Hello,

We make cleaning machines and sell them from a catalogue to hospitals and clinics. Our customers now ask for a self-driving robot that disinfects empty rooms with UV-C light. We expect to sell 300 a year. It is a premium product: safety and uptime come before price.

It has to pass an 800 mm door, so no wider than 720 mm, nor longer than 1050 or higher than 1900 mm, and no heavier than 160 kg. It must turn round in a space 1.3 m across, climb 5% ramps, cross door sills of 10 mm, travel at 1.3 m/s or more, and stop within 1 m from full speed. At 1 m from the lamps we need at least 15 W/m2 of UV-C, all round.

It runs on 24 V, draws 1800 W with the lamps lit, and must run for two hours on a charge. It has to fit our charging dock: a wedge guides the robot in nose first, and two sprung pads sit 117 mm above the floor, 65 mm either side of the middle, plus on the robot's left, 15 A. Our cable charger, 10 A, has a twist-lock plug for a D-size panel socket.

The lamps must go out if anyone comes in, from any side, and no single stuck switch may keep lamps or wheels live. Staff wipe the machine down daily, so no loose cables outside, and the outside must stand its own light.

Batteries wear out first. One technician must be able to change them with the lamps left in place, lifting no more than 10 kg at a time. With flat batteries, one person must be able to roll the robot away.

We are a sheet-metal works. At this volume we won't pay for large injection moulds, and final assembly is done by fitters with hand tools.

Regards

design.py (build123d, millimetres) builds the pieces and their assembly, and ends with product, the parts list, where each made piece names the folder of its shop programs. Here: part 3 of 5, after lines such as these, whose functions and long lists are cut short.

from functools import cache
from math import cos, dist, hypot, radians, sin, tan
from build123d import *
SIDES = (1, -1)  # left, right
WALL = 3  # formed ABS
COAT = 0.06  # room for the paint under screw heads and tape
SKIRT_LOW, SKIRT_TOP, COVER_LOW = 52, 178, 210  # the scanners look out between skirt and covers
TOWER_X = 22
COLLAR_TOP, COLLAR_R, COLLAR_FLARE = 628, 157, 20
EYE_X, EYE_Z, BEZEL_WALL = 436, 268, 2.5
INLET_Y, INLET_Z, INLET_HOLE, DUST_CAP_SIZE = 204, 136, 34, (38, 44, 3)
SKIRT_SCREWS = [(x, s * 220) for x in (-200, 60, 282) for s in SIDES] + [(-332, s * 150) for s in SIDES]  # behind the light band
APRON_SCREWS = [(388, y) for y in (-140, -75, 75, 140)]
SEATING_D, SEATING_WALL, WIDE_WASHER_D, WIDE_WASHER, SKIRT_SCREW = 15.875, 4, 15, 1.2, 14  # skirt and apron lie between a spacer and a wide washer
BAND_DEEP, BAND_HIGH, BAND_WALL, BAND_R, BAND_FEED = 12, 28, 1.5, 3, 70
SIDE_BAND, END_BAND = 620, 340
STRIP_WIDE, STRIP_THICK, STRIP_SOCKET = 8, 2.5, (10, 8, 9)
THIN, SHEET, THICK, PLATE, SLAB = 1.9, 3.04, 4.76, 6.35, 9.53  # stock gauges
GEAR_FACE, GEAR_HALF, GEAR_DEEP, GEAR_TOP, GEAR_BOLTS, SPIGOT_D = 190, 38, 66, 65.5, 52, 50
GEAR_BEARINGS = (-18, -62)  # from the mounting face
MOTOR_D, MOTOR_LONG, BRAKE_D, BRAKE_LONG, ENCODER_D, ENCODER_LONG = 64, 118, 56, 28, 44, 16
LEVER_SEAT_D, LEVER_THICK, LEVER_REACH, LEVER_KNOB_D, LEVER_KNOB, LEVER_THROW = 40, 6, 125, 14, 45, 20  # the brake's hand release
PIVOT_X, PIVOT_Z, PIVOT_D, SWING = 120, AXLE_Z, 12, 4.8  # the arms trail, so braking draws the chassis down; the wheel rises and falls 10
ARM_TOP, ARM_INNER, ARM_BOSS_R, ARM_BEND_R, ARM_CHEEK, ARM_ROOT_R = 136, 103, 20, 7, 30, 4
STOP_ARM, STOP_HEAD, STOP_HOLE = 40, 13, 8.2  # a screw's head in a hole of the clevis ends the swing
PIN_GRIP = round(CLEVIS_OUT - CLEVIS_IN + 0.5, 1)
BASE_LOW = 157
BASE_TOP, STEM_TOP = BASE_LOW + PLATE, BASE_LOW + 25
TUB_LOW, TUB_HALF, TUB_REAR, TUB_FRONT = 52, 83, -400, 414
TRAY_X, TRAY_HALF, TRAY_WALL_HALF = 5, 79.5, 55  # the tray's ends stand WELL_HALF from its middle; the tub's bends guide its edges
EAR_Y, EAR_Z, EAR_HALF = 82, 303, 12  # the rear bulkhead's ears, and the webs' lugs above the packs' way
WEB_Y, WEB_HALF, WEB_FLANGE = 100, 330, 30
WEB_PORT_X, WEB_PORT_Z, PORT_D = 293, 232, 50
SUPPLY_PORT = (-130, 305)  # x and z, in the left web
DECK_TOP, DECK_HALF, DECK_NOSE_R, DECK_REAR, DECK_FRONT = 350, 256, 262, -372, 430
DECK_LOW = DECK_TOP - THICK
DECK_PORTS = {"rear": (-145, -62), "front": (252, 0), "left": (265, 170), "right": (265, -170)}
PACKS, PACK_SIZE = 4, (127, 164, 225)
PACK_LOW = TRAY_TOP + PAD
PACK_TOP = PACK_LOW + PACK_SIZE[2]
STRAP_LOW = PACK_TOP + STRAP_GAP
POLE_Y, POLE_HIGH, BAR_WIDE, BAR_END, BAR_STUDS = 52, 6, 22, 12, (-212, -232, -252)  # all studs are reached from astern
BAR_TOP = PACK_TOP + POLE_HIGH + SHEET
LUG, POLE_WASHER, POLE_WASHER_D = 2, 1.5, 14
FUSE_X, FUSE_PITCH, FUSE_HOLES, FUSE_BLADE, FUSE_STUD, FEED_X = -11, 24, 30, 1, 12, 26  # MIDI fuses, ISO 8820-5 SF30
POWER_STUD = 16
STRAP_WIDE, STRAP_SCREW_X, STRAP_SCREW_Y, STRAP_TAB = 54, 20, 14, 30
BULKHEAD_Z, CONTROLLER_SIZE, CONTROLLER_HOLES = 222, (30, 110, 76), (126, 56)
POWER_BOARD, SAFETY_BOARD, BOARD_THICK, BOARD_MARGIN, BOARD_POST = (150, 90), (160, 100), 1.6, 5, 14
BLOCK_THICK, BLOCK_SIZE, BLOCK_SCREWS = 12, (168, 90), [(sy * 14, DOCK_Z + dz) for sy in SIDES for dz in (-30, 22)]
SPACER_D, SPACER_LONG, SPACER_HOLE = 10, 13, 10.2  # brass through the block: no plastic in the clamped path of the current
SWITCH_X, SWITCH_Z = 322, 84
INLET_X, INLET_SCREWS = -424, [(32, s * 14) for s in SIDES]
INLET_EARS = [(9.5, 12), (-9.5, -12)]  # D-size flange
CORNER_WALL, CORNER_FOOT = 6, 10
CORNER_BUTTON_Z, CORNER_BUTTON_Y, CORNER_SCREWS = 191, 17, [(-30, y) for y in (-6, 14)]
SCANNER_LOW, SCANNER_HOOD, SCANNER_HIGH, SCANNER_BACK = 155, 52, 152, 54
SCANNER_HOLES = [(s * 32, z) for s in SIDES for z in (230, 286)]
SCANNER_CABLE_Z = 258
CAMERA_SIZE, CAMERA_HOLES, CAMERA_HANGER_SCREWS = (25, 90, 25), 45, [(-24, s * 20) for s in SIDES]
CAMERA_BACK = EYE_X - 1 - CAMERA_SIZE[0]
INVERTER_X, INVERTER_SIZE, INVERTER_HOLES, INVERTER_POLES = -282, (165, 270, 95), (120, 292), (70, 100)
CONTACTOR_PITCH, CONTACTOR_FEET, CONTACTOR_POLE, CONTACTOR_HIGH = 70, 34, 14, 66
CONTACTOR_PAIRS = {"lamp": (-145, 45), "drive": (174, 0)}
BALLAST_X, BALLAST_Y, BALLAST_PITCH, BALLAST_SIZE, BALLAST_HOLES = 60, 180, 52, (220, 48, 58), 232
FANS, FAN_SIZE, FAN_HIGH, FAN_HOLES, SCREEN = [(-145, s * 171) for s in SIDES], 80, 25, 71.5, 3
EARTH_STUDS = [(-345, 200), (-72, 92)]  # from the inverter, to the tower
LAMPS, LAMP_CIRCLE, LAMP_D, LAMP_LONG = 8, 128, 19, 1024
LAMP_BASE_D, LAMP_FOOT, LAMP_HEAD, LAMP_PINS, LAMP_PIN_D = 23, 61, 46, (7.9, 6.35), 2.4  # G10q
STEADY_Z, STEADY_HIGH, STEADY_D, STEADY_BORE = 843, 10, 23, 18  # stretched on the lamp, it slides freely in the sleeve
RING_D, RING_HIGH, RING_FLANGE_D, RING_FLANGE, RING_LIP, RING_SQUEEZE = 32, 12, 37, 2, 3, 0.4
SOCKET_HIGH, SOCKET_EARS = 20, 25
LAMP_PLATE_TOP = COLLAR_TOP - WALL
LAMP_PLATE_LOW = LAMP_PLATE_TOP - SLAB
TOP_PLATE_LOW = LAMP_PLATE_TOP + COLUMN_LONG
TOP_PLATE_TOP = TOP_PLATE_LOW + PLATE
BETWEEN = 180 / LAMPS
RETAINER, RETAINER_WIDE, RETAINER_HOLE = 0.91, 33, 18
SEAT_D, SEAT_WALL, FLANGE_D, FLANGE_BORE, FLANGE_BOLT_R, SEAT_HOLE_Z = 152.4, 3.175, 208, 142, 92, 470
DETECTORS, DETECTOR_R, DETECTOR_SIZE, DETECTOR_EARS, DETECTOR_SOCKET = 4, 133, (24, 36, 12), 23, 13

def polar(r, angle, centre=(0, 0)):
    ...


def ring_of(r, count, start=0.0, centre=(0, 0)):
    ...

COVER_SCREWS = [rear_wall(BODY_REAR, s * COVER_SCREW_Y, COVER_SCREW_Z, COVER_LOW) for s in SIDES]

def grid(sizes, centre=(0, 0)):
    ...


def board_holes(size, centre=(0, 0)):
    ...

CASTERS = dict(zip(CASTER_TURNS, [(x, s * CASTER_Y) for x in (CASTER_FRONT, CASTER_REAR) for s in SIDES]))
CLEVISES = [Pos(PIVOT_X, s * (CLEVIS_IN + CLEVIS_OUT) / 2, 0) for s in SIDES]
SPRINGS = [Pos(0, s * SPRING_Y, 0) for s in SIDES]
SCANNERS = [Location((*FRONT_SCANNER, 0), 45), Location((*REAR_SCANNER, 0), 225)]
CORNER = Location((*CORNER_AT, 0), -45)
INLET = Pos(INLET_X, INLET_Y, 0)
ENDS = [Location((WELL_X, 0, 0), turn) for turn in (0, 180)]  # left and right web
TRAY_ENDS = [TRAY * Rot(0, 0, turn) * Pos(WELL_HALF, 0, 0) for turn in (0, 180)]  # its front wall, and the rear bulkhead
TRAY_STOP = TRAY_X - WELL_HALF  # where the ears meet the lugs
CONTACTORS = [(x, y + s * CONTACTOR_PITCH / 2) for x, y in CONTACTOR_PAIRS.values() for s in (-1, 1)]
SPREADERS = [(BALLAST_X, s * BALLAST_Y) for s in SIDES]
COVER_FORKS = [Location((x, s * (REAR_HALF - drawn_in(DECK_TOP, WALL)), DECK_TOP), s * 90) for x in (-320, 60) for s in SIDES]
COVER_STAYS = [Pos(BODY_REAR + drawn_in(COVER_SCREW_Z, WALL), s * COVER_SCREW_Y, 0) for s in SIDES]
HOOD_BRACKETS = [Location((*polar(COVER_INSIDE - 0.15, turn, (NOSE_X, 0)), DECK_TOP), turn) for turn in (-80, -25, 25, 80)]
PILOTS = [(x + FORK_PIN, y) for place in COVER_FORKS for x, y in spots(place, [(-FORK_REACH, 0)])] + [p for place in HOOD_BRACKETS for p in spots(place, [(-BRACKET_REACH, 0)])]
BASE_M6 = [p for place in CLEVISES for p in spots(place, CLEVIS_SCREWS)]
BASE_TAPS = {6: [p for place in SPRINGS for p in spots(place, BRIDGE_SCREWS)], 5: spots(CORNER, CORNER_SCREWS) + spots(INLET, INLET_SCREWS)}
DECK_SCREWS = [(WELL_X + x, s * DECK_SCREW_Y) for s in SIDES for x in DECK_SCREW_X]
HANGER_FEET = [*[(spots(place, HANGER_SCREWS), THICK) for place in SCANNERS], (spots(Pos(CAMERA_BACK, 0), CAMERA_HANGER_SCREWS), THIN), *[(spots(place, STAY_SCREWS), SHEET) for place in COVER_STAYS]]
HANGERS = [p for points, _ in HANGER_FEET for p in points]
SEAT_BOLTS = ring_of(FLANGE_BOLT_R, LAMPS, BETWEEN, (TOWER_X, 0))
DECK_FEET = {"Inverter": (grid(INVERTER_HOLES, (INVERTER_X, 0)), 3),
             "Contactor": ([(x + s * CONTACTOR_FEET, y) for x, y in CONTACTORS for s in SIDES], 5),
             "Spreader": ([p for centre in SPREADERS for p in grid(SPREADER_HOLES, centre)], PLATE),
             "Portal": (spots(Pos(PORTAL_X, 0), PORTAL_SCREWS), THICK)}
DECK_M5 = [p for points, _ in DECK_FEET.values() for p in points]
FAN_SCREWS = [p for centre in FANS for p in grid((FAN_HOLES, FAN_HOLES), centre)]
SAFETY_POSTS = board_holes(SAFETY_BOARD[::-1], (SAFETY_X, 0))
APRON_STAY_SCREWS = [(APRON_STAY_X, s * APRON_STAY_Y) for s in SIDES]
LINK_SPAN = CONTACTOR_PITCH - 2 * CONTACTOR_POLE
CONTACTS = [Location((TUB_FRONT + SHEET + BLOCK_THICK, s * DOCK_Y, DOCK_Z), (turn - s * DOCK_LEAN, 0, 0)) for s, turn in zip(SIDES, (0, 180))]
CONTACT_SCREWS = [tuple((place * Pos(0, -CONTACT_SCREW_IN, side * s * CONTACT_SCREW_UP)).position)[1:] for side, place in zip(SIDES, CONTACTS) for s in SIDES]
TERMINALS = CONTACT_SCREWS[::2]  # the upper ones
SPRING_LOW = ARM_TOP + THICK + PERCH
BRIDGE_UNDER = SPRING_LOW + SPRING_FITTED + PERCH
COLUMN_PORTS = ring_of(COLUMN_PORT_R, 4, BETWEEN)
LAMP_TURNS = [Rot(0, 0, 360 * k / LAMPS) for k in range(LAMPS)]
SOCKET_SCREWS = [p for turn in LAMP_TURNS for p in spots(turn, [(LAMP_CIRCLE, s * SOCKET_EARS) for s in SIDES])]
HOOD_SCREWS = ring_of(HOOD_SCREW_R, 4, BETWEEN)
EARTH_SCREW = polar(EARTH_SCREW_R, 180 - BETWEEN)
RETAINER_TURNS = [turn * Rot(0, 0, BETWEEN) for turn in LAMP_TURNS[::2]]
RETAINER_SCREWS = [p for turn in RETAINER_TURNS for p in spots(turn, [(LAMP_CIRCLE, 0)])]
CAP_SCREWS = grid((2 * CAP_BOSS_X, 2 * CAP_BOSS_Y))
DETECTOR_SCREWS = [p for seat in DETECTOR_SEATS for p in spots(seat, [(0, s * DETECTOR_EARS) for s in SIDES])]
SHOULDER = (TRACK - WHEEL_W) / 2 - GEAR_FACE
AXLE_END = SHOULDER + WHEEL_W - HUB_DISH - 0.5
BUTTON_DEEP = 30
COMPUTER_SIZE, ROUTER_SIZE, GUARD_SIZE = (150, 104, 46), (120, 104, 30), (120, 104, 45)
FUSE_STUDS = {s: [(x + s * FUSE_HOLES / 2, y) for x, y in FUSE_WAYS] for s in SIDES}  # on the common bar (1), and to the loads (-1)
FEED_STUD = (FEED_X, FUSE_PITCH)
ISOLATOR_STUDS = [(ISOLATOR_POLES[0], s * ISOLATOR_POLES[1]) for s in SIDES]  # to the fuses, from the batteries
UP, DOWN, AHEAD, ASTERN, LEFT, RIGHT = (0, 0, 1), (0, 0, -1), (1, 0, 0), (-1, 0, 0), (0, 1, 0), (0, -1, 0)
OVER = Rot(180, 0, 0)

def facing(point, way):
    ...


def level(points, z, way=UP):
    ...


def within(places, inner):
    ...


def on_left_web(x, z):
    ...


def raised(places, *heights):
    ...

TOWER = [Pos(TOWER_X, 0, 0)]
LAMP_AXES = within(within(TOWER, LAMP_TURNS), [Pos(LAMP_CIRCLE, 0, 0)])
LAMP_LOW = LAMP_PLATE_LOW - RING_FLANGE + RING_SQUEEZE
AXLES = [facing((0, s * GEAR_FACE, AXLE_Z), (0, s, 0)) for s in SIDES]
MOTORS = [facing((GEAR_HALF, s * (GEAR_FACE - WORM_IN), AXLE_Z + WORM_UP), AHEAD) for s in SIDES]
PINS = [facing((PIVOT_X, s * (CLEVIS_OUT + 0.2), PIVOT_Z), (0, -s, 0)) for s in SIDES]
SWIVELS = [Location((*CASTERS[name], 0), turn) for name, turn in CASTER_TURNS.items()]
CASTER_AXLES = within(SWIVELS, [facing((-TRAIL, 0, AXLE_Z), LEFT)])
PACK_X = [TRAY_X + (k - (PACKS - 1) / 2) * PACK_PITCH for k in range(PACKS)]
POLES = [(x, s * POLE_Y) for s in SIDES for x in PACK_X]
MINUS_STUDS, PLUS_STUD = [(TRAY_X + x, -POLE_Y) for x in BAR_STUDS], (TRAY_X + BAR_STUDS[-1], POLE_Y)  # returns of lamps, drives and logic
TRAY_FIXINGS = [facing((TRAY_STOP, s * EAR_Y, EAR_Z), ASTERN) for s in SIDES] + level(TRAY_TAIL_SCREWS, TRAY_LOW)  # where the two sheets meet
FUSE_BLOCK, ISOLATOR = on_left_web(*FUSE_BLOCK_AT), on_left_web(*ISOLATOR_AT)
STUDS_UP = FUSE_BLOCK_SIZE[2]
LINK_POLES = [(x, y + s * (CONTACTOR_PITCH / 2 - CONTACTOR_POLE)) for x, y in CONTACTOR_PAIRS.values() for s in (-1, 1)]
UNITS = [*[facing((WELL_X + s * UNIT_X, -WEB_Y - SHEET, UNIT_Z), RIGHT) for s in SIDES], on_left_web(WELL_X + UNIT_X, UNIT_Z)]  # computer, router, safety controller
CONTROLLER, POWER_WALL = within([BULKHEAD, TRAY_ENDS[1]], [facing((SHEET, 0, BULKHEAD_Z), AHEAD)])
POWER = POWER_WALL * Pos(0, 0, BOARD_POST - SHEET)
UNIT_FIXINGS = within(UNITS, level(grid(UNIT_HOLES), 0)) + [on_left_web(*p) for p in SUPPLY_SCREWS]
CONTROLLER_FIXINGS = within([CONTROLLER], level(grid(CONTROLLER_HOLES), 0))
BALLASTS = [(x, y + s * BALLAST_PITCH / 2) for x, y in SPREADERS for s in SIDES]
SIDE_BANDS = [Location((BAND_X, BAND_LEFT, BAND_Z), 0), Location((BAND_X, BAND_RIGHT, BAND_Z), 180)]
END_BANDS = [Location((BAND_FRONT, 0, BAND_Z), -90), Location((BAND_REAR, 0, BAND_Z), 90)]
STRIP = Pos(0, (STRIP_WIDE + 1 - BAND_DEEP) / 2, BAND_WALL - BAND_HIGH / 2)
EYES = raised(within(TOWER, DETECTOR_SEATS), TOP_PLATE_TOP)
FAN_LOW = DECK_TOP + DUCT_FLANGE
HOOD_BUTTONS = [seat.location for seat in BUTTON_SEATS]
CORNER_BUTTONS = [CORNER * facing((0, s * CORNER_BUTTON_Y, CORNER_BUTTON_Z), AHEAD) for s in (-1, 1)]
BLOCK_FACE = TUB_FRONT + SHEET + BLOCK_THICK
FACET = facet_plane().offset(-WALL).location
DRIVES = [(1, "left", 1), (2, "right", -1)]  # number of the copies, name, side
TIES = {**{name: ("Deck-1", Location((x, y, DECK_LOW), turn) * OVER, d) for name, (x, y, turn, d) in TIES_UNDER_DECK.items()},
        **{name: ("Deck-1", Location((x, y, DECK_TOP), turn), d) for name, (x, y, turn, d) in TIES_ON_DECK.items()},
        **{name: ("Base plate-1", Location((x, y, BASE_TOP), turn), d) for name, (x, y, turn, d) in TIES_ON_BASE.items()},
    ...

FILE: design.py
AT = {
    # chassis
    "Web": ENDS, "Tray lug": [Plane((TRAY_STOP, s * EAR_Y, EAR_Z), (0, s, 0), AHEAD).location for s in SIDES],
    "Tray nut": within(raised(TRAY_FIXINGS, -SHEET), [OVER]), "Tray screw, thread lock": raised(TRAY_FIXINGS, SHEET),
    "Web nut": level(DECK_SCREWS, DECK_LOW - SHEET, DOWN),
    "Unit nut": within(raised(UNIT_FIXINGS + CONTROLLER_FIXINGS, -SHEET), [OVER]),
    "Strap nut": within(TRAY_ENDS, level([(STRAP_SCREW_X, s * STRAP_SCREW_Y) for s in SIDES], STRAP_LOW - SHEET, DOWN)),
    "Block nut": [facing((TUB_FRONT, y, z), ASTERN) for y, z in BLOCK_SCREWS],
    "Skirt standoff": level(SKIRT_SCREWS + APRON_SCREWS, BASE_LOW), "Skirt spacer": level(SKIRT_SCREWS + APRON_SCREWS, BASE_TOP),
    "Board standoff": within([POWER_WALL], level(board_holes(POWER_BOARD), -SHEET)) + level(SAFETY_POSTS, DECK_LOW),
    "Grommet": within(ENDS, [facing((s * WEB_PORT_X, WEB_Y, WEB_PORT_Z), LEFT) for s in SIDES]) + raised([on_left_web(*SUPPLY_PORT)], -SHEET),
    "Deck grommet": level(DECK_PORTS.values(), DECK_LOW),
    # drive units
    "Output shaft": AXLES, "Bearing inner ring": raised(AXLES, *GEAR_BEARINGS), "Bearing outer ring": raised(AXLES, *GEAR_BEARINGS), "Shaft seal": raised(AXLES, -4),
    "Worm": MOTORS, "Motor stator": MOTORS, "Motor rotor": MOTORS, "Brake": raised(MOTORS, MOTOR_LONG), "Encoder": raised(MOTORS, MOTOR_LONG + BRAKE_LONG),
    "Brake lever": [motor * Location((0, 0, MOTOR_LONG + BRAKE_LONG - LEVER_THICK - 0.1), turn) for motor, turn in zip(MOTORS, (0, 180))],
    "Gearbox screw, thread lock": within(AXLES, level(grid((GEAR_BOLTS, GEAR_BOLTS)), THICK)),
    "Key": AXLES, "Wheel hub": raised(AXLES, SHOULDER), "Tyre": raised(AXLES, SHOULDER),
    "Wheel washer": raised(AXLES, AXLE_END + 0.5), "Wheel screw, thread lock": raised(AXLES, AXLE_END + 3.5),
    "Pivot bush": [facing((PIVOT_X, s * y, PIVOT_Z), (0, s * way, 0)) for s in SIDES for y, way in ((GEAR_FACE + THICK, -1), (ARM_INNER, 1))],
    "Clevis": CLEVISES, "Pivot pin": PINS, "Pivot clip": raised(PINS, PIN_GRIP + 0.02),
    "Swing stop screw, thread lock": [facing((PIVOT_X - STOP_ARM, s * (GEAR_FACE + THICK), PIVOT_Z), (0, s, 0)) for s in SIDES],
    "Swing stop nut": [facing((PIVOT_X - STOP_ARM, s * GEAR_FACE, PIVOT_Z), (0, -s, 0)) for s in SIDES],
    "Clevis screw, thread lock": level(BASE_M6, BASE_TOP),
    "Spring perch": raised(SPRINGS, ARM_TOP + THICK) + within(raised(SPRINGS, BRIDGE_UNDER), [OVER]),
    "Perch screw, thread lock": within(raised(SPRINGS, ARM_TOP), [OVER]) + raised(SPRINGS, BRIDGE_UNDER + SHEET),
    "Wheel spring": raised(SPRINGS, SPRING_LOW), "Spring bridge": SPRINGS, "Bridge screw, thread lock": level(BASE_TAPS[6], BASE_TOP + SHEET),
    "Caster stem": SWIVELS, "Caster fork": SWIVELS, "Caster wheel": CASTER_AXLES, "Caster nut": level(CASTERS.values(), BASE_TOP),
    # supply
    "End pad": within(TRAY_ENDS, [facing((0, 0, (PACK_LOW + PACK_TOP) / 2), ASTERN)]), "Battery": level([(x, 0) for x in PACK_X], PACK_LOW),
    "Strap screw": within(TRAY_ENDS, level([(STRAP_SCREW_X, s * STRAP_SCREW_Y) for s in SIDES], STRAP_LOW + SHEET)),
    "Strap pad": level([(x, 0) for x in PACK_X], STRAP_LOW, DOWN), "Busbar": level([(TRAY_X, s * POLE_Y) for s in SIDES], BAR_TOP - SHEET),
    "Pole washer": level(POLES, BAR_TOP), "Pole screw": level(POLES, BAR_TOP + POLE_WASHER), "Pole cap": level(POLES[:PACKS], BAR_TOP),
    "Fuse nut": within([FUSE_BLOCK], level(FUSE_STUDS[1], STUDS_UP + FUSE_BLADE) + level(FUSE_STUDS[-1], STUDS_UP + FUSE_BLADE + LUG)),
    "Supply nut": [FUSE_BLOCK * Pos(*FEED_STUD, STUDS_UP + SHEET), ISOLATOR * Pos(*ISOLATOR_STUDS[0], STUDS_UP + SHEET), ISOLATOR * Pos(*ISOLATOR_STUDS[1], STUDS_UP + LUG)],
    "Stud": level(MINUS_STUDS, BAR_TOP - SHEET) + level(EARTH_STUDS, DECK_LOW) + level([PLUS_STUD], BAR_TOP - SHEET),
    "Stud nut": level(MINUS_STUDS, BAR_TOP + LUG) + level(EARTH_STUDS, DECK_TOP + LUG) + level([PLUS_STUD], BAR_TOP + LUG),
    "Dock contact": CONTACTS, "Contact screw": [facing((BLOCK_FACE + SHEET, y, z), AHEAD) for y, z in CONTACT_SCREWS],
    "Terminal spacer": [facing((BLOCK_FACE, y, z), ASTERN) for y, z in TERMINALS],
    "Contact nut": [facing((BLOCK_FACE - (SPACER_LONG + LUG / 2 if (y, z) in TERMINALS else BLOCK_THICK), y, z), ASTERN) for y, z in CONTACT_SCREWS],
    "Block screw, thread lock": [facing((BLOCK_FACE, y, z), AHEAD) for y, z in BLOCK_SCREWS],
    "Inlet screw": [INLET * facing((-1, y, INLET_Z + z), ASTERN) for y, z in INLET_EARS],
    "Corner screw": within([CORNER], level(CORNER_SCREWS, BASE_TOP + CORNER_FOOT)), "Base screw": within([INLET], level(INLET_SCREWS, BASE_TOP + SHEET)),
    # electronics
    "Unit screw": raised(UNIT_FIXINGS, 3), "Controller screw": raised(CONTROLLER_FIXINGS, 3),
    "Board screw": within([POWER], level(board_holes(POWER_BOARD), BOARD_THICK)) + level(SAFETY_POSTS, DECK_LOW + BOARD_POST + BOARD_THICK),
    "Scanner": SCANNERS, "Scanner window": raised(SCANNERS, SCANNER_LOW), "Scanner hanger": SCANNERS,
    "Scanner screw": within(SCANNERS, [facing((-SCANNER_BACK - THICK, y, z), ASTERN) for y, z in SCANNER_HOLES]),
    "Camera screw": [facing((CAMERA_BACK - THIN, s * CAMERA_HOLES / 2, EYE_Z), ASTERN) for s in SIDES],
    "Hanger nut": [place for points, foot in HANGER_FEET for place in level(points, DECK_LOW - foot, DOWN)], "Hanger screw, thread lock": level(HANGERS, DECK_TOP),
    # deck
    "Deck screw, thread lock": level(DECK_SCREWS, DECK_TOP), "Deck nut": level(DECK_M5, DECK_LOW, DOWN), "Fan nut": level(FAN_SCREWS, DECK_LOW, DOWN),

    "Foot screw, thread lock": [place for points, foot in DECK_FEET.values() for place in level(points, DECK_TOP + foot)],
    "Pilot pin": level(PILOTS, DECK_LOW), "Tie mount": [place for _, place, _ in TIES.values()],
    "Contactor": level(CONTACTORS, DECK_TOP),
    "Contactor link": [Location((x, y, DECK_TOP + CONTACTOR_HIGH), 90) for x, y in CONTACTOR_PAIRS.values()] + [FUSE_BLOCK * Pos(FEED_X + LINK_SPAN / 2, FUSE_PITCH, STUDS_UP)],
    "Terminal nut": level(LINK_POLES, DECK_TOP + CONTACTOR_HIGH + SHEET)
    + level([(x, y + s * (CONTACTOR_PITCH / 2 + CONTACTOR_POLE)) for x, y in CONTACTOR_PAIRS.values() for s in SIDES]
            + [(INVERTER_X + INVERTER_POLES[0], s * INVERTER_POLES[1]) for s in SIDES], DECK_TOP + CONTACTOR_HIGH + LUG),
    "Heat spreader": level(SPREADERS, DECK_TOP), "Ballast": level(BALLASTS, DECK_TOP + PLATE),
    "Ballast screw": level([(x + s * BALLAST_HOLES / 2, y) for x, y in BALLASTS for s in SIDES], DECK_TOP + PLATE + 3),
    "Duct": level(FANS, FAN_LOW), "Duct flange": level(FANS, DECK_TOP),
    "Fan": level(FANS, FAN_LOW), "Dust screen": level(FANS, FAN_LOW + FAN_HIGH), "Fan screw": level(FAN_SCREWS, FAN_LOW + FAN_HIGH + SCREEN),
    # tower
    "Seat flange": raised(TOWER, DECK_TOP, LAMP_PLATE_LOW - SLAB), "Seat bolt": level(SEAT_BOLTS, DECK_TOP + SLAB), "Seat nut": level(SEAT_BOLTS, DECK_LOW, DOWN),
    "Lamp plate screw": within(TOWER, level(ring_of(FLANGE_BOLT_R, LAMPS), LAMP_PLATE_TOP)),
    "Earth screw": within(TOWER, level([EARTH_SCREW], LAMP_PLATE_LOW - LUG / 2, DOWN)),
    "Column screw": within(TOWER, level(COLUMN_PORTS, LAMP_PLATE_LOW, DOWN) + level(COLUMN_PORTS, TOP_PLATE_TOP)),
    "Reflector": raised(within(TOWER, LAMP_TURNS), LAMP_PLATE_TOP + 0.5),
    "Tower grommet": [facing((TOWER_X + SEAT_D / 2, 0, SEAT_HOLE_Z), ASTERN), facing((TOWER_X, 0, TOP_PLATE_TOP), DOWN)],
    "Sleeve ring": raised(LAMP_AXES, LAMP_PLATE_LOW - RING_FLANGE), "Top ring": within(raised(LAMP_AXES, TOP_PLATE_TOP + RING_FLANGE), [OVER]),
    "Lamp socket": raised(LAMP_AXES, LAMP_PLATE_LOW), "Socket screw": within(TOWER, level(SOCKET_SCREWS, LAMP_PLATE_LOW - 4, DOWN)),
    "Quartz sleeve": raised(LAMP_AXES, LAMP_PLATE_LOW - RING_FLANGE + RING_LIP),
    "Lamp foot": raised(LAMP_AXES, LAMP_LOW), "Lamp tube": raised(LAMP_AXES, LAMP_LOW + LAMP_FOOT), "Lamp head": raised(LAMP_AXES, LAMP_LOW + LAMP_LONG - LAMP_HEAD),
    "Steady ring": raised(LAMP_AXES, STEADY_Z),
    "Retainer washer": within(TOWER, level(RETAINER_SCREWS, TOP_PLATE_TOP)), "Lamp retainer": raised(within(TOWER, RETAINER_TURNS), TOP_PLATE_TOP + RING_FLANGE - RING_SQUEEZE),
    "Retainer screw": within(TOWER, level(RETAINER_SCREWS, TOP_PLATE_TOP + RING_FLANGE - RING_SQUEEZE + RETAINER)),
    "Person detector": EYES, "Detector screw": within(TOWER, level(DETECTOR_SCREWS, TOP_PLATE_TOP + 3)),
    "Front cap boss": within(TOWER, level(CAP_SCREWS[:2], TOP_PLATE_TOP)), "Rear cap boss": within(TOWER, level(CAP_SCREWS[2:], TOP_PLATE_TOP)),
    "Cap insert": within(TOWER, level(CAP_SCREWS, TOP_PLATE_TOP, DOWN)), "Cap screw": within(TOWER, level(CAP_SCREWS, TOP_PLATE_LOW, DOWN)),
    # covers
    "Cover bracket": HOOD_BRACKETS, "Cover fork": COVER_FORKS, "Cover stay": COVER_STAYS,
    "Stay nut": [seat.offset(-WALL - SHEET).location * OVER for seat in COVER_SCREWS] + level(APRON_STAY_SCREWS, TUB_LOW + 2 * SHEET), "Stay screw": level(APRON_STAY_SCREWS, TUB_LOW, DOWN),
    "Skirt screw": level(SKIRT_SCREWS + APRON_SCREWS, SKIRT_TOP + COAT),
    "Cover screw": [seat.offset(COAT).location for seat in COVER_SCREWS] + within(TOWER, level(HOOD_SCREWS, COLLAR_TOP + COAT)),
    "Side diffuser": SIDE_BANDS, "End diffuser": END_BANDS, "Side LED strip": within(SIDE_BANDS, [STRIP]), "End LED strip": within(END_BANDS, [STRIP]),
    "Hood button": HOOD_BUTTONS[1:], "Panel nut": within(raised(HOOD_BUTTONS, -WALL - 0.04) + raised(CORNER_BUTTONS, -CORNER_WALL), [OVER]),
}


def placed(name, piece):
    return [place * piece for place in AT[name]]


def named(name, first=1, last=None):
    """The names of a piece's copies."""
    return [f"{name}-{k}" for k in range(first, (last or len(AT[name])) + 1)]


def spot(place, *point):
    return [round(v, 2) for v in (place * Pos(*point)).position]


def toward(place, way=UP):
    return [round(v, 4) + 0.0 for v in (place * Pos(*way)).position - place.position]


# ---------------------------------------------------------------- wiring
# Rails
#   VBAT       four batteries in parallel, 24 V 200 Ah, battery switch, fuse block; charged by the dock (15 A) or the socket (10 A) through the power board
#              no 24 V rail is regulated: all that they feed must take 21 to 29.4 V
#   lamps      100 A fuse, two contactors in series, inverter: 24 V 70 A in, 230 V 7 A out to four twin ballasts
#   drives     30 A fuse, two contactors in series, the motor controller's power stage: 24 V, 21 A rated, 45 A for seconds
#   logic      20 A fuse, power board, relay: computer 2 A, router 0.2 A, safety board 2.6 A, fans 0.25 A
#              behind the main switch, the power button closes the relay, and the safety board holds it until shutdown or a low battery
#   24V_LOGIC  1 A fuse on the safety board: safety controller 0.2 A, motor controller's logic and encoders 0.15 A; it stays on through every stop
#   5 V        converter on the safety board, 0.1 A
#   PE         inverter to ballasts and deck, deck to tower, each on its own stud; the chassis by the deck's screws on bare spots
# Drivers and inputs
#   motors, brakes, encoders     motor controller, by "Left motor" and "Right motor"; it obeys the computer over CAN, and doesn't drive with a brake lever down
#   stop, arm and start buttons  safety board J2, by "Hood"; the stop button's two contacts carry the current of all four coils
#   contactors                   safety board J6 and J7, by "Lamp coils" and "Drive coils", with their mirror contacts in series
#   scanners                     safety board J4 and J5, by "Left loom" and "Main loom"; their maps go to the computer by USB
#   safety controller            safety board J13, by "Safety link"; it reads both encoders by "Wheel speed", and picks both scanners' fields by speed and direction
#                                (1.3 m/s, slow, astern at 0.3 m/s, creep), so the robot can creep clear of a wall. On a trip it drops RUN, the motors brake at 2.5 m/s2,
#                                and its relays open the drive contactors 0.6 s later
#   cable charger                safety board J1, by "Main loom": its volts open the stop circuit
#   person detectors             safety board J10, by "Cap"; their views overlap all round, any one opens both lamp contactors, and TEST tries them before each cycle
#   inverter                     safety board J14, by "Lamp coils": started over CAN once both contactors are in; its load tells of a dark lamp
#   cameras                      computer, by USB
#   light band                   safety board J11, by "Left loom" and three links; fans: power board J8, by "Fans"
FIELDS = ["FIELD_1A", "FIELD_1B", "FIELD_2A", "FIELD_2B"]  # two complementary pairs
SAFETY_PLUGS = {
    "J1": ("VH", ["24V_SAFETY", "GND", "CHARGER", "STANDBY", "COIL"]), "J2": ("XH", ["24V_STOP", "STOP_A", "24V_STOP", "STOP_B", "24V_STOP", "ARM", "24V_STOP", "START"]),
    "J3": ("PH", ["24V_STOP", "RESET", "STANDBY", "POWER"]),
    "J4": ("PH", ["24V_SENSORS", "GND", "FRONT_A", "FRONT_B", *FIELDS]), "J5": ("PH", ["24V_SENSORS", "GND", "REAR_A", "REAR_B", *FIELDS, None]),
    "J6": ("XH", ["STOP_A", "LAMP_A", "STOP_B", "LAMP_B", "24V_STOP", "LAMP_OFF", None]), "J7": ("XH", ["STOP_A", "DRIVE_A", "STOP_B", "DRIVE_B", "24V_STOP", "DRIVE_OFF"]),
    "J8": ("XH", ["CAN_H", "CAN_L", "GND"]), "J9": ("PH", ["CAN_H", "CAN_L", "GND"]),
    "J10": ("PHD", [net for k in range(1, DETECTORS + 1) for net in ("24V_SENSORS", "GND", "TEST", f"NOBODY_{k}")]),
    "J11": ("VH", ["24V_BAND", "GND", "BAND_DATA"]),
    "J13": ("PHD", ["STOP_A", "DRIVE_A", "STOP_B", "DRIVE_B", "DRIVE_OFF", "RESET", "ARM", "PERMIT", "REAR_A", "REAR_B", "24V_LOGIC", "GND", "CAN_H", "CAN_L", "FRONT_A", "FRONT_B", *FIELDS]),
    "J14": ("XH", ["CAN_H", "CAN_L", "GND", None])}
SCANNER_CABLE = ("scan", (2, 7, 5, 6, 1, 3, 4, 8), "8x0.14 cable", 5, 0.35)
CAN = ("3x0.14 screened twisted cable", 4, [("CAN_H", "white", 0.05), ("CAN_L", "brown", 0.05), ("GND", "green", 0.05)])
COLOURS = ["red", "black", "orange", "blue", "brown", "white", "yellow", "grey", "violet", "green"] * 2  # the second ten carry a ring mark
HARNESSES = []


def harness(name, after, ends, runs, wires=(), cables=(), **holds):
    holds |= {stop: tie(stop) for run in runs for stop in (run["via"] if "via" in run else run) if isinstance(stop, str) and stop in TIES}
    HARNESSES.append({"name": name, "after": after, "ends": ends, "holds": holds, "runs": runs, "wires": list(wires), "cables": list(cables)})


def end(on, by, at, out, **more):
    return {"on": on, "by": by, "at": at, "out": out, **more}


def lug(on, size, point, z, turn, **more):
    return end(on, f"ring M{size}", (*point, z), toward(Rot(0, 0, turn), AHEAD), row=UP, **more)


def power(ref):
    return {"board": "Power board-1", "ref": ref, "after": TRAY_IN}


def safety(ref, **more):
    return {"board": "Safety board-1", "ref": ref, **more}


def tie(name):
    _, place, d = TIES[name]
    return {"tie": f"Tie mount-{list(TIES).index(name) + 1}", "at": spot(place, 0, 0, 5.2 + d / 2), "along": toward(place, AHEAD)}


def fork(at, along):
    return {"at": at, "along": along}


def sleeved(*via):
    return {"via": list(via), "cover": "braid"}


def single(name, after, a, way, b, net, size, amps):
    harness(name, after, {"a": a, "b": b}, [["a", *way, "b"]], [[net, "a.1", "b.1", size, amps]])


def cable(a, b, kind, d, cores=None):
    """Cores are a net, a colour and amps, pin to like pin."""
    inside = {"cores": [[net, str(k), str(k), colour, amps] for k, (net, colour, amps) in enumerate(cores, 1)]} if cores else {"amps": 0.5}
    return {"kind": kind, "d": d, "from": a, "to": b, **inside}


def lead(name, after, a, way, b, *kind):
    harness(name, after, {"a": a, "b": b}, [["a", *way, "b"]], cables=[cable("a", "b", *kind)])


def pair(net, a, b, size, amps, pins=(1, 2, 1, 2)):
    """A supply and its return."""
    return [[net, f"{a}.{pins[0]}", f"{b}.{pins[2]}", f"{size} red", amps], ["GND", f"{a}.{pins[1]}", f"{b}.{pins[3]}", f"{size} black", amps]]


def from_plug(ref, targets, size, amps):
    """Wires from pin 1 on of a plug of the safety board."""
    return [[net, f"{ref}.{k}", to, f"{size} {colour}", amps] for k, (net, to, colour) in enumerate(zip(SAFETY_PLUGS[ref][1], targets, COLOURS), 1)]


def plug_cable(ref, to, pins, kind, d, amps, skip=0):
    """A cable from a plug of the safety board, past its first pins, to these pins of the other end."""
    cores = [[net, str(k), str(pin), colour, amps] for k, (net, pin, colour) in enumerate(zip(SAFETY_PLUGS[ref][1][skip:], pins, COLOURS), skip + 1)]
    return {"kind": kind, "d": d, "from": ref, "to": to, "cores": cores}


def scanner_socket(k, by, across, **more):
    return end(f"Scanner-{k}", by, spot(SCANNERS[k - 1], -SCANNER_BACK, across, SCANNER_CABLE_Z), toward(SCANNERS[k - 1], ASTERN), row=UP, **more)


def unit_socket(name, by, front, out, up, row=LEFT):
    """In the front (1) or rear (-1) end of a unit on a web, so far out from the web and up from its middle."""
    place, size = {"Computer": (UNITS[0], COMPUTER_SIZE), "Router": (UNITS[1], ROUTER_SIZE), "Safety controller": (UNITS[2], GUARD_SIZE)}[name]
    return end(f"{name}-1", by, spot(Pos(0, 0, up) * place, front * size[0] / 2, 0, out), (front, 0, 0), row=row)


def controller_socket(by, y, z, out):
    return end("Motor controller-1", by, spot(CONTROLLER, y, z, 19), out, row=LEFT if out == UP else UP)


def button_leads(copy, place):
    return end(copy, "lead", spot(place, 0, 0, -BUTTON_DEEP), toward(place, DOWN), row=toward(place, LEFT), pitch=3)


def strip_socket(k, way):
    place, long = (SIDE_BANDS + END_BANDS)[k], SIDE_BAND if k < 2 else END_BAND
    return end(STRIPS[k], "JST XH 3", spot(place * STRIP, way * (long / 2 - BAND_FEED), -STRIP_WIDE / 2, 6), toward(place, RIGHT), row=toward(place, AHEAD))


def bar_lug(k, point, turn, **more):
    return lug(f"Stud-{k}", 6, point, BAR_TOP, turn, after=TRAY_IN, **more)


def fuse_lug(k, **more):
    return end(FUSES[k], "ring M5", spot(FUSE_BLOCK, *FUSE_STUDS[-1][k], STUDS_UP + FUSE_BLADE), ASTERN, row=LEFT, **more)


def contactor_lug(k, turn):
    x, y = CONTACTORS[k - 1]
    return lug(f"Contactor-{k}", 8, (x, y + (-1) ** k * CONTACTOR_POLE), POLES_Z, turn, after=ON_DECK)


def inverter_lug(side, turn):
    return lug("Inverter-1", 8, (INVERTER_X + INVERTER_POLES[0], side * INVERTER_POLES[1]), POLES_Z, turn, after=ON_DECK)


def coil_leads(k):
    turn = Location((*CONTACTORS[k - 1], DECK_TOP + 25), -45 * (-1) ** k)
    return end(f"Contactor-{k}", "lead", spot(turn, 27, 0, 0), toward(turn, AHEAD), row=UP, pitch=2)


def coils(name, ref, k, legs, way, at, ends=(), runs=(), cables=()):
    """To a pair of contactors, with what else goes their way."""
    harness(name, ON_DECK, {ref: safety(ref), "a": coil_leads(k), "b": coil_leads(k + 1), **dict(ends)}, [["a", legs[0], "y"], ["b", legs[1], "y"], sleeved("y", *way, ref), *runs],
            from_plug(ref, ["a.1", "a.2", "b.1", "b.2", "a.3", "b.4"], "AWG24", 0.2) + [[f"MIRROR_{k}", "a.4", "b.3", "AWG24 violet", 0.01]], cables, y=at)


STRIPS = named("Side LED strip") + named("End LED strip")
FUSES = ["Lamp fuse-1", "Drive fuse-1", "Logic fuse-1"]
POLES_Z = DECK_TOP + CONTACTOR_HIGH
CONTROLLER_TOP, CONTROLLER_SIDE = CONTROLLER_SIZE[2] / 2, CONTROLLER_SIZE[1] / 2
IN_CHASSIS, ON_DECK = "Lamp fuse-1", "Ballast-1"  # the steps after which most is laid
TRAY_IN = "Tray screw, thread lock-4"  # no lead is tied to the tray: its lugs and plugs go on once it is screwed fast

# heavy current
harness("Battery plus", IN_CHASSIS,  # ahead of the fuses, so it is short and sleeved; tube lugs 50-6 and 50-8
        {"a": bar_lug(6, PLUS_STUD, 35, mm2=50), "b": end("Battery switch-1", "ring M8", spot(ISOLATOR, *ISOLATOR_STUDS[1], STUDS_UP), ASTERN, row=LEFT)},
        [{"via": ["a", 280, (-180, 82, 309), (-133, 101, 315), (-85, 126, 318), "b"], "cover": "red sleeve"}], [["PACKS", "a.1", "b.1", "50 mm2 flex red", 96]])
single("Lamp plus", IN_CHASSIS, fuse_lug(0, mm2=25), [148, (-108, 120, 298), (-127, 101, 301), (-140, 55, 325), "lamp plus", 195, (-141, -42, 334), (-141, -56, 352), (-144, -55, 395)],
       contactor_lug(1, -90), "LAMP_FUSED", "25 mm2 flex red", 70)  # tube lugs 25-5 and 25-8
single("Inverter plus", ON_DECK, contactor_lug(2, 90), [130, (-150, 135, 421), (-178, 152, 421), (-207, 137, 421)], inverter_lug(1, 90), "LAMP_24V", "25 mm2 flex red", 70)
single("Inverter minus", IN_CHASSIS, bar_lug(1, MINUS_STUDS[0], -45), [200, (-175, -74, 306), (-155, -68, 335), (-153, -68, 365), (-158, -86, 405)], inverter_lug(-1, 0), "GND", "25 mm2 flex black", 70)
single("Drive plus", IN_CHASSIS, fuse_lug(1), [140, (-106, 120, 280), (-120, 101, 291), (-100, 82, 299), "drive plus 1", 208, "drive plus 2", 275, (215, 70, 312), (240, 20, 325), (244, 8, 350), (242, 16, 395), (215, 45, 418)],
       contactor_lug(4, 0), "DRIVE_FUSED", "6 mm2 flex red", 21)
single("Controller plus", ON_DECK, contactor_lug(3, 0), [235, (215, -45, 418), (246, -18, 395), (254, -8, 350), (280, -28, 310)], controller_socket("ferrule", -36, CONTROLLER_TOP, UP), "DRIVE_24V", "6 mm2 flex red", 21)
single("Controller minus", IN_CHASSIS, bar_lug(2, MINUS_STUDS[1], -60), [112, (-200, -88, 300), "drive minus 1", 168, "drive minus 2", 168, "drive minus 3", 130, (275, -66, 300)],
       controller_socket("ferrule", -47, CONTROLLER_TOP, UP), "GND", "6 mm2 flex black", 21)
single("Earth", ON_DECK, end("Inverter-1", "ferrule", (EARTH_STUDS[0][0], INVERTER_SIZE[1] / 2, DECK_TOP + 20), LEFT), [55], lug("Stud-4", 6, EARTH_STUDS[0], DECK_TOP, -90), "PE", "2.5 mm2 green-yellow", 0)
single("Tower earth", "Lamp plate screw-1", lug("Stud-5", 6, EARTH_STUDS[1], DECK_TOP, 0), [320, (-38, 92, 385), (-85, 75, 490), (-122, 60, 585)],
       end("Earth screw-1", "ring M5", spot(TOWER[0], *EARTH_SCREW, LAMP_PLATE_LOW), (*polar(1, 180 - BETWEEN), 0), row=DOWN), "PE", "2.5 mm2 green-yellow", 0)

# motors: the leads rise through the base plate in a bow that takes up the swing
for k, side, s in DRIVES:
    clip = f"{side} motor"
    tails = {name: end(f"{part}-{k}", "lead", spot(MOTORS[k - 1], 0, d / 2, z), (0.5, 0, 1), row=LEFT, pitch=pitch)
             for name, part, d, z, pitch in (("m", "Motor stator", MOTOR_D, MOTOR_LONG - 6, 4), ("b", "Brake", BRAKE_D, MOTOR_LONG + 10, 2), ("e", "Encoder", ENCODER_D, MOTOR_LONG + BRAKE_LONG + 8, 1.5))}
    harness(f"{side.title()} motor", IN_CHASSIS,
            {**tails, "p": controller_socket("Mega-Fit 2", s * CONTROLLER_SIDE, -12, (0, s, 0)), "q": controller_socket("Micro-Fit 2x4", s * CONTROLLER_SIDE, 6, (0, s, 0))},
            [["m", 185, (168, s * 156, 190), (205, s * 156, 215), clip], ["b", 152, (184, s * 156, 180), (212, s * 156, 197), clip],
             {"via": ["e", 120, (203, s * 156, 165), (226, s * 156, 180), clip], "cover": "twisted"}, sleeved(clip, 100, (303, s * 142, 188), "z"), ["z", 40, "p"], ["z", 45, "q"]],
            [[f"{side.upper()}_{net}", a, b, size, amps] for net, a, b, size, amps in (
                ("M+", "p.1", "m.1", "AWG14 silicone red", 10.5), ("M-", "p.2", "m.2", "AWG14 silicone black", 10.5),
                ("BRAKE+", "q.1", "b.1", "AWG24 flex orange", 0.5), ("BRAKE-", "q.2", "b.2", "AWG24 flex blue", 0.5),
                ("5V", "q.3", "e.1", "AWG26 flex brown", 0.05), ("0V", "q.4", "e.2", "AWG26 flex white", 0.05),
                ("A", "q.5", "e.3", "AWG26 flex green", 0.01), ("B", "q.6", "e.4", "AWG26 flex yellow", 0.01),
                ("LEVER+", "q.7", "b.3", "AWG26 flex violet", 0.01), ("LEVER-", "q.8", "b.4", "AWG26 flex grey", 0.01))],
            z=fork((301, s * 104, 220), (0, -s, 0)))
lead("Wheel speed", IN_CHASSIS, unit_socket("Safety controller", "Micro-Fit 2x5", 1, 26, -20, UP), [135, (268, 128, 246), (293, 101, 245)],
     controller_socket("Micro-Fit 2x5", CONTROLLER_SIDE, 26, LEFT), "8x0.14 screened cable", 5.5,
     [("24V_LOGIC", "red", 0.15), ("GND", "blue", 0.15), ("RUN", "white", 0.01), ("READY", "brown", 0.01),
      ("LEFT_A", "green", 0.01), ("LEFT_B", "yellow", 0.01), ("RIGHT_A", "grey", 0.01), ("RIGHT_B", "pink", 0.01)])

# charging
harness("Battery lead", ON_DECK, {"p": fuse_lug(2), "m": bar_lug(3, MINUS_STUDS[2], 170), "j": power("J1")},
        [["p", 220, (-115, 122, 262), (-135, 101, 289), (-158, 84, 297), (-195, 76, 325), "logic plus", 110, "y"], ["m", 85, (-285, -35, 312), "y"], sleeved("y", 100, (-335, 2, 278), (-318, 4, 258), "j")],
        [["VBAT", "j.2", "p.1", "AWG12 silicone red", 15], ["GND", "j.1", "m.1", "AWG12 silicone black", 15]], y=fork((-315, 0, 312), (-1, 0, -1)))
harness("Dock", ON_DECK, {**{name: end(f"Contact screw-{k}", "ring M5", (BLOCK_FACE - SPACER_LONG, *CONTACT_SCREWS[k - 1]), DOWN, row=ASTERN) for name, k in (("p", 1), ("m", 3))}, "j": {**power("J2"), "keyed": "of the other gender"}},
        [["p", 95, (398, 42, 116), "y"], ["m", 115, (398, -38, 116), "y"],
         sleeved("y", 360, (335, 55, 215), (312, 100, 241), (285, 145, 252), (230, 176, 290), "dock 1", 160, "dock 2", 160, "dock 3", 110, "dock 4",
                 230, (-282, 150, 290), (-296, 102, 242), (-321, 78, 243), "j")],
        [["DOCK", "j.2", "p.1", "AWG12 silicone red", 15], ["GND", "j.1", "m.1", "AWG12 silicone black", 15]], y=fork((352, 20, 150), UP))
harness("Inlet", IN_CHASSIS, {"s": end("Charging socket-1", "spade 4.8", spot(INLET, 26, 0, INLET_Z), AHEAD, row=LEFT, pitch=10), "j": power("J3")},
        [sleeved("s", 53, "inlet", 220, (-303, 146, 152), (-287, 130, 195), (-290, 102, 220), (-311, 76, 215), "j")], pair("INLET", "j", "s", "AWG16", 10, (2, 1, 1, 2)))

# supply of the small loads, and the stop circuit
harness("Main loom", ON_DECK,
        {"sw": power("J4"), "pc": power("J5"), "sb": power("J7"), "J1": safety("J1"), "J5": safety("J5"), "scan": scanner_socket(2, "M12 8", -11, after="Scanner screw-8"),
         "c": unit_socket("Computer", "pluggable 5.08 2", -1, 30, 8), "main": end("Main switch-1", "spade 4.8", (SWITCH_X, 18 - TUB_HALF - SHEET, SWITCH_Z), LEFT, row=AHEAD, pitch=9)},
        [["sw", 135, (-301, -10, 190), (-306, -55, 205), "y1"], ["pc", 56, (-301, -66, 244), "y1"], ["sb", 48, (-299, -68, 218), "y1"], sleeved("y1", 115, (-280, -130, 236), "y2"), ["scan", 70, "y2"],
         sleeved("y2", 140, (-198, -205, 305), "main 1", 130, "y3"), ["y3", 130, (30, -152, 285), "c"], sleeved("y3", 80, "main 2", 125, "main 3", 52, "y4"),
         sleeved("y4", 165, (250, -178, 330), (259, -176, 355), (275, -150, 385), "y5"), ["y5", 48, "J1"], ["y5", 65, "J5"],
         sleeved("y4", 450, (275, -165, 262), (308, -104, 243), (326, -50, 222), (335, 15, 160), (330, 22, 85), "switch", 53, "main")],
        [*pair("24V_PC", "pc", "c", "AWG18", 2), *pair("24V_SAFETY", "sb", "J1", "AWG18", 2.6, (1, 3, 1, 2)),
         ["CHARGER", "sb.2", "J1.3", "AWG22 violet", 0.02], ["SWITCH", "sw.1", "main.1", "AWG22 brown", 0.02],
         ["STANDBY", "main.2", "J1.4", "AWG22 orange", 0.02], ["COIL", "J1.5", "sw.3", "AWG22 white", 0.02]], [plug_cable("J5", *SCANNER_CABLE)],
        y1=fork((-294, -94, 228), RIGHT), y2=fork((-230, -165, 262), (1, -0.6, 0.4)), y3=fork((-25, -186, 333), (1, 0.3, 0)),
        y4=fork((218, -175, 326), AHEAD), y5=fork((305, -108, 395), (0.5, 1, 0)))
harness("Left loom", ON_DECK, {"J4": safety("J4"), "J11": safety("J11"), "scan": scanner_socket(1, "M12 8", 11), "band": {**strip_socket(0, 1), "after": "@end diffuser-2"}},
        [["J4", 65, "y1"], ["J11", 47, "y1"], sleeved("y1", 127, (282, 160, 382), (272, 176, 350), "y2"), ["y2", 108, (282, 170, 275), "scan"], ["y2", 173, (266, 190, 215), "band"]],
        from_plug("J11", ["band.1", "band.2", "band.3"], "AWG22", 0.8), [plug_cable("J4", *SCANNER_CABLE)],
        y1=fork((312, 108, 395), (-0.5, 1, 0)), y2=fork((270, 177, 330), DOWN))
harness("Safety link", ON_DECK, {"J13": safety("J13"), "c": unit_socket("Safety controller", "Micro-Fit 2x10", 1, 30, 25, UP)},
        [["J13", 275, (296, 72, 404), (264, 128, 396), (256, 162, 350), (250, 146, 304), "c"]], cables=[plug_cable("J13", "c", range(1, 21), "20x0.14 cable", 7.1, 0.35)])
harness("Router supply", IN_CHASSIS, {"j": power("J6"), "r": unit_socket("Router", "pluggable 3.81 2", -1, 16, -25)},
        [{"via": ["j", 150, (-291, -66, 233), (-275, -100, 238), (-245, -120, 240), "r"], "cover": "twisted"}], pair("24V_ROUTER", "j", "r", "AWG22", 0.2))
harness("Fans", ON_DECK, {"j": power("J8"), **{f"f{k}": end(f"Fan-{k}", "lead", (x + 26, y - s * FAN_SIZE / 2, FAN_LOW + 14), (0, -s, 0), row=AHEAD, pitch=1.5) for k, s, (x, y) in zip((1, 2), SIDES, FANS)}},
        [sleeved("j", 215, (-294, -48, 204), (-300, -38, 250), (-284, -68, 322), "fans 1", 145, (-146, -84, 330), (-136, -73, 350), "y"),
         {"via": ["y", 145, (-116, -55, 384), (-100, -10, 360), "fans 2", 95, (-106, 105, 366), "f1"], "cover": "twisted"}, {"via": ["y", 75, (-122, -98, 384), "f2"], "cover": "twisted"}],
        pair("24V_FANS", "j", "f1", "AWG24", 0.13) + pair("24V_FANS", "j", "f2", "AWG24", 0.13, (3, 4, 1, 2)), y=fork((-132, -74, 370), UP))
coils("Lamp coils", "J6", 1, [55, 80], [150, (-92, -60, 368), (-75, -105, 360), "coils 1", 140, "coils 2", 128, "coils 3", 140, (282, -48, 396)], fork((-95, -5, 377), RIGHT),
      {"J14": safety("J14"), "inverter": end("Inverter-1", "pluggable 3.81 3", (INVERTER_X + INVERTER_SIZE[0] / 2, -112, DECK_TOP + 14), AHEAD, row=LEFT)},
      [["coils 3", 135, (268, -80, 400), "J14"], ["inverter", 155, "coils 1"]], [cable("J14", "inverter", *CAN)])
coils("Drive coils", "J7", 3, [39, 30], [135, (238, 34, 368), (270, 36, 385), (290, 20, 398)], fork((220, 10, 372), (1, 1, 0)))
harness("Corner buttons", ON_DECK, {"J3": safety("J3"), "r": button_leads("Reset button-1", CORNER_BUTTONS[0]), "p": button_leads("Power button-1", CORNER_BUTTONS[1])},
        [sleeved("J3", 95, (366, -88, 390), "corner", 250, (295, -160, 374), (275, -178, 350), (310, -182, 275), "y"), ["y", 60, "r"], ["y", 65, "p"]],
        from_plug("J3", ["r.1", "r.2", "p.1", "p.2"], "AWG24", 0.01), y=fork((342, -175, 225), DOWN))
harness("Hood", "@hood", {"J2": safety("J2"), "stop": button_leads("Stop switch-1", HOOD_BUTTONS[0]), "arm": button_leads("Hood button-1", HOOD_BUTTONS[1]), "go": button_leads("Hood button-2", HOOD_BUTTONS[2])},
        [sleeved("J2", 420, (386, 10, 402), (394, 80, 420), (362, 142, 432), (320, 112, 438), (312, 40, 440), (324, 2, 426), "y"), ["y", 65, "stop"], ["y", 170, (322, -100, 472), "arm"], ["y", 170, (322, 100, 472), "go"]],
        from_plug("J2", ["stop.1", "stop.2", "stop.3", "stop.4", "arm.1", "arm.2", "go.1", "go.2"], "AWG24", 0.35), y=fork((345, 0, 445), (0.5, 0, 1)))
harness("Cap", "Lamp plate screw-1",  # its plug is let down the open column, and drawn out of the seat's port
        {"J10": safety("J10"), **{f"d{k}": end(f"Person detector-{k}", "JST GH 4", spot(eye, -DETECTOR_SIZE[0] / 2, DETECTOR_SOCKET, 7), toward(eye, ASTERN), row=toward(eye, LEFT),
                                               after="@head", keyed="all four detectors are alike") for k, eye in enumerate(EYES, 1)}},
        [sleeved("J10", 1415, (280, 42, 425), (200, 20, 468), (TOWER_X + SEAT_D / 2, 0, SEAT_HOLE_Z), (45, 0, 495), (TOWER_X, 0, 560), (TOWER_X, 0, 680), "column", 125, "y"),
         *[["y", 75, f"eye {k}", 52, f"d{k}"] for k in range(1, DETECTORS + 1)]],
        cables=[plug_cable("J10", f"d{k + 1}", range(1, 5), "4x0.14 PTFE cable", 3.6, 0.05, skip=4 * k) for k in range(DETECTORS)], y=fork((TOWER_X, 0, TOP_PLATE_TOP + 6), UP))
for name, a, way, b in (("Band link left", strip_socket(0, -1), [85, (-218, 200, 184), "band left", 140, (-305, 166, 172), (-326, 125, 186)], strip_socket(3, 1)),
                        ("Band link right", strip_socket(3, -1), [105, (-324, -122, 186), "band right", 105, (-222, -200, 182)], strip_socket(1, 1)),
                        ("Band link front", strip_socket(1, -1), [110, (280, -202, 182), "band front", 100, (378, -105, 188)], strip_socket(2, 1))):
    harness(name, "@end diffuser-2", {"a": a, "b": b}, [sleeved("a", *way, "b")], pair("24V_BAND", "a", "b", "AWG22", 0.5) + [["BAND_DATA", "a.3", "b.3", "AWG22 orange", 0.01]])

# data
lead("Motor CAN", ON_DECK, safety("J8"), [310, (352, 64, 412), (300, 30, 422), (266, 6, 385), (263, 7, 350), (282, 36, 312)], controller_socket("pluggable 3.81 3", 42, CONTROLLER_TOP, UP), *CAN)
lead("Computer CAN", ON_DECK, safety("J9"), [280, (340, -80, 415), (280, -120, 412), (258, -158, 355), (254, -145, 320)], unit_socket("Computer", "pluggable 3.81 3", 1, 32, 40), *CAN)
lead("Ethernet", IN_CHASSIS, unit_socket("Router", "RJ45", 1, 16, -20), [95], unit_socket("Computer", "RJ45", -1, 22, -20), "Cat6", 5)
lead("Rear scanner data", ON_DECK, scanner_socket(2, "micro USB", 12, after="Scanner screw-8"), [170, (-255, -195, 275), (-215, -232, 318), "rear data 1", 120, "rear data 2", 150], unit_socket("Computer", "USB-A", -1, 32, 36), "USB cable", 3.5)
lead("Front scanner data", ON_DECK, scanner_socket(1, "micro USB", -12), [155, (352, 140, 275), "front data 1", 125, "front data 2", 185, (352, -108, 320), (320, -122, 295)], unit_socket("Computer", "USB-A", 1, 14, 18),
     "USB cable", 3.5)
lead("Nose camera", ON_DECK, end("Nose camera-1", "USB-C", (CAMERA_BACK + 12, -CAMERA_SIZE[1] / 2, EYE_Z), RIGHT, row=AHEAD), [220, (410, -100, 268), (355, -125, 266)],
     unit_socket("Computer", "USB-A", 1, 14, 0), "USB cable", 4)
lead("Collar camera", "@hood", end("Collar camera-1", "USB-C", spot(FACET, 0, -10, -5), toward(FACET, RIGHT), row=LEFT),
     [660, (215, -10, 520), (160, -80, 480), (185, -150, 500), (250, -70, 480), (305, -130, 455), (280, -175, 410), (275, -163, 350), (272, -146, 300)], unit_socket("Computer", "USB-A", 1, 34, 14), "USB cable", 4)

# 230 V to each ballast, and from it to its two lamps
for k, ((x, y), lamps) in enumerate(zip(BALLASTS, [(2, 3), (1, 4), (8, 5), (7, 6)]), 1):
    s, outer = (1 if y > 0 else -1), abs(y) > BALLAST_Y
    lead(f"Mains {k}", ON_DECK, end("Inverter-1", "C13", (INVERTER_X, s * INVERTER_SIZE[1] / 2, DECK_TOP + (76 if outer else 46)), (0, s, 0), row=UP, exit=AHEAD), [230],
         end(f"Ballast-{k}", "pluggable 5.08 3", (x - BALLAST_SIZE[0] / 2, y, DECK_TOP + 45), ASTERN, row=LEFT), "3x1.0 mains cable", 6.5, [("L", "brown", 1.7), ("N", "blue", 1.7), ("PE", "green-yellow", 0)])
    for ahead, lamp in zip(SIDES, lamps):
        plug, socket = (x + ahead * 80, y, DECK_TOP + PLATE + BALLAST_SIZE[2]), spot(LAMP_AXES[lamp - 1], 0, 0, LAMP_PLATE_LOW - SOCKET_HIGH)
        harness(f"Lamp {lamp}", "Lamp plate screw-1",
                {"b": end(f"Ballast-{k}", "Mini-Fit 2x2", plug, UP, row=AHEAD, keyed="all eight outputs are alike"), "s": end(f"Lamp socket-{lamp}", "lead", socket, DOWN, row=AHEAD, pitch=2.5)},
                [{"via": ["b", round(1.08 * dist(plug, socket), -1), "s"], "cover": "white sleeve"}],
                [[f"LAMP{lamp}_{pin}", f"b.{pin}", f"s.{pin}", f"AWG18 PTFE 600 V {'blue' if pin < 3 else 'white'}", 2] for pin in range(1, 5)])


# ---------------------------------------------------------------- pieces
def made(folder, material, finish):
    return {"folder": folder, "material": material, "finish": finish}


def unit(what, finish, grams, **more):
    return {"bought": what, "finish": finish, "grams": grams, **more}


def thread(male, d, start, end, pitch=None):
    return {"male": male, "d": d, "pitch": pitch or {3: 0.5, 5: 0.8, 6: 1, 8: 1.25, 12: 1.75}[d], "from": start, "to": end}


def gearbox_threads(way):
    return [thread(False, 8, [x, 0, z], [x, way * 16, z]) for x, z in grid((GEAR_BOLTS, GEAR_BOLTS))]


GEARMOTOR = "geared DC motor 24 V 200 W 3500 rpm: gearbox 15:1 on two bearings 6005, spring-applied brake 1.5 N m with latching hand release and its switch, encoder 512, suppression"
CASTER = "swivel caster 125 x 32, 100 kg, synthetic fork, double ball race, stem M12"
SCANNER = "safety laser scanner 270 degrees, 24 V 8 W"
LAMP = "UV-C pellet amalgam lamp 180 W for use in a quartz sleeve, 19 x 1024, base G10q, end cap with grip tab, ozone-free"
STOP = "emergency stop button 22 mm, two NC contacts, latching, twist to release"
BATTERY_SWITCH = "battery disconnect switch 48 V 200 A, studs M8, quarter turn with detents, lockable"
WASHER_SCREW = unit("button head screw M5 x 14 with captive wide washer 15 x 1.2", "zinc steel", 4, threads=[thread(True, 5, [0, 0, 0], [0, 0, WIDE_WASHER - SKIRT_SCREW])])

BUTTON_THREAD = [thread(True, 22, [0, 0, 0], [0, 0, -16], 1)]
POLE_THREADS = [thread(False, 6, [0, s * POLE_Y, PACK_SIZE[2] + POLE_HIGH], [0, s * POLE_Y, PACK_SIZE[2] + POLE_HIGH - 12]) for s in SIDES]
SCANNER_THREADS = [thread(False, 5, [-SCANNER_BACK, y, z], [10 - SCANNER_BACK, y, z]) for y, z in SCANNER_HOLES]
CAMERA_THREADS = [thread(False, 3, [0, s * CAMERA_HOLES / 2, 0], [6, s * CAMERA_HOLES / 2, 0]) for s in SIDES]
CONTACTOR_THREADS = [thread(True, 8, [0, s * CONTACTOR_POLE, CONTACTOR_HIGH], [0, s * CONTACTOR_POLE, CONTACTOR_HIGH + 16]) for s in SIDES]
INVERTER_THREADS = [thread(True, 8, [INVERTER_POLES[0], s * INVERTER_POLES[1], CONTACTOR_HIGH], [INVERTER_POLES[0], s * INVERTER_POLES[1], CONTACTOR_HIGH + 16]) for s in SIDES]
FUSE_BLOCK_THREADS = [thread(True, d, [*p, STUDS_UP], [*p, STUDS_UP + long]) for d, long, points in ((5, FUSE_STUD, FUSE_STUDS[1] + FUSE_STUDS[-1]), (8, POWER_STUD, [FEED_STUD])) for p in points]
ISOLATOR_THREADS = [thread(True, 8, [*p, STUDS_UP], [*p, STUDS_UP + POWER_STUD]) for p in ISOLATOR_STUDS]

# Screws with no thread lock, lock nut or conical washer are bought with a nylon locking patch (DIN 267-28), which spares the plastics
PIECES = {
    "Tub": made("tub", "mild steel S235", "grey paint"),
    "Base plate": made("base_plate", "mild steel S235", "grey paint"),
    "Bulkhead": made("bulkhead", "mild steel S235", "grey paint"),
    "Front plate": made("front_plate", "mild steel S235", "grey paint"),
    "Web": made("web", "mild steel S235", "grey paint"),
    "Tray lug": made("tray_lug", "mild steel S235", "grey paint"),
    "Web nut": {"bought": "CLINCH M6"},
    "Tray nut": {"bought": "CLINCH M5"},
    "Unit nut": {"bought": "CLINCH M4"},
    "Strap nut": {"bought": "CLINCH M5"},
    "Block nut": {"bought": "CLINCH M5"},
    "Skirt standoff": {"bought": "STANDOFF M5x16"},
    "Skirt spacer": made("skirt_spacer", "aluminium 6061-T6", "aluminium"),
    "Board standoff": {"bought": "STANDOFF M3x14"},
    "Grommet": unit("open grommet for a hole of 50, sheet 3", "black rubber", 7, material="rubber"),
    "Deck grommet": unit("open grommet for a hole of 50, sheet 5", "black rubber", 8, material="rubber"),
    "Tower grommet": unit("open grommet for a hole of 40, sheet 6.5", "black rubber", 7, material="rubber EPDM"),
    "Left gearbox": unit(GEARMOTOR, "aluminium", 1150, threads=gearbox_threads(-1)),
    "Right gearbox": unit(GEARMOTOR, "aluminium", 1150, threads=gearbox_threads(1)),
    "Output shaft": unit(GEARMOTOR, "steel", 750, threads=[thread(False, 8, [0, 0, AXLE_END], [0, 0, AXLE_END - 18])]),
    "Bearing inner ring": unit(GEARMOTOR, "steel", 32),
    "Bearing outer ring": unit(GEARMOTOR, "steel", 48),
    "Shaft seal": unit(GEARMOTOR, "black rubber", 7, material="rubber NBR"),
    "Worm": unit(GEARMOTOR, "steel", 100),
    "Motor stator": unit(GEARMOTOR, "black paint", 1150),
    "Motor rotor": unit(GEARMOTOR, "steel", 800),
    "Brake": unit(GEARMOTOR, "zinc steel", 380),
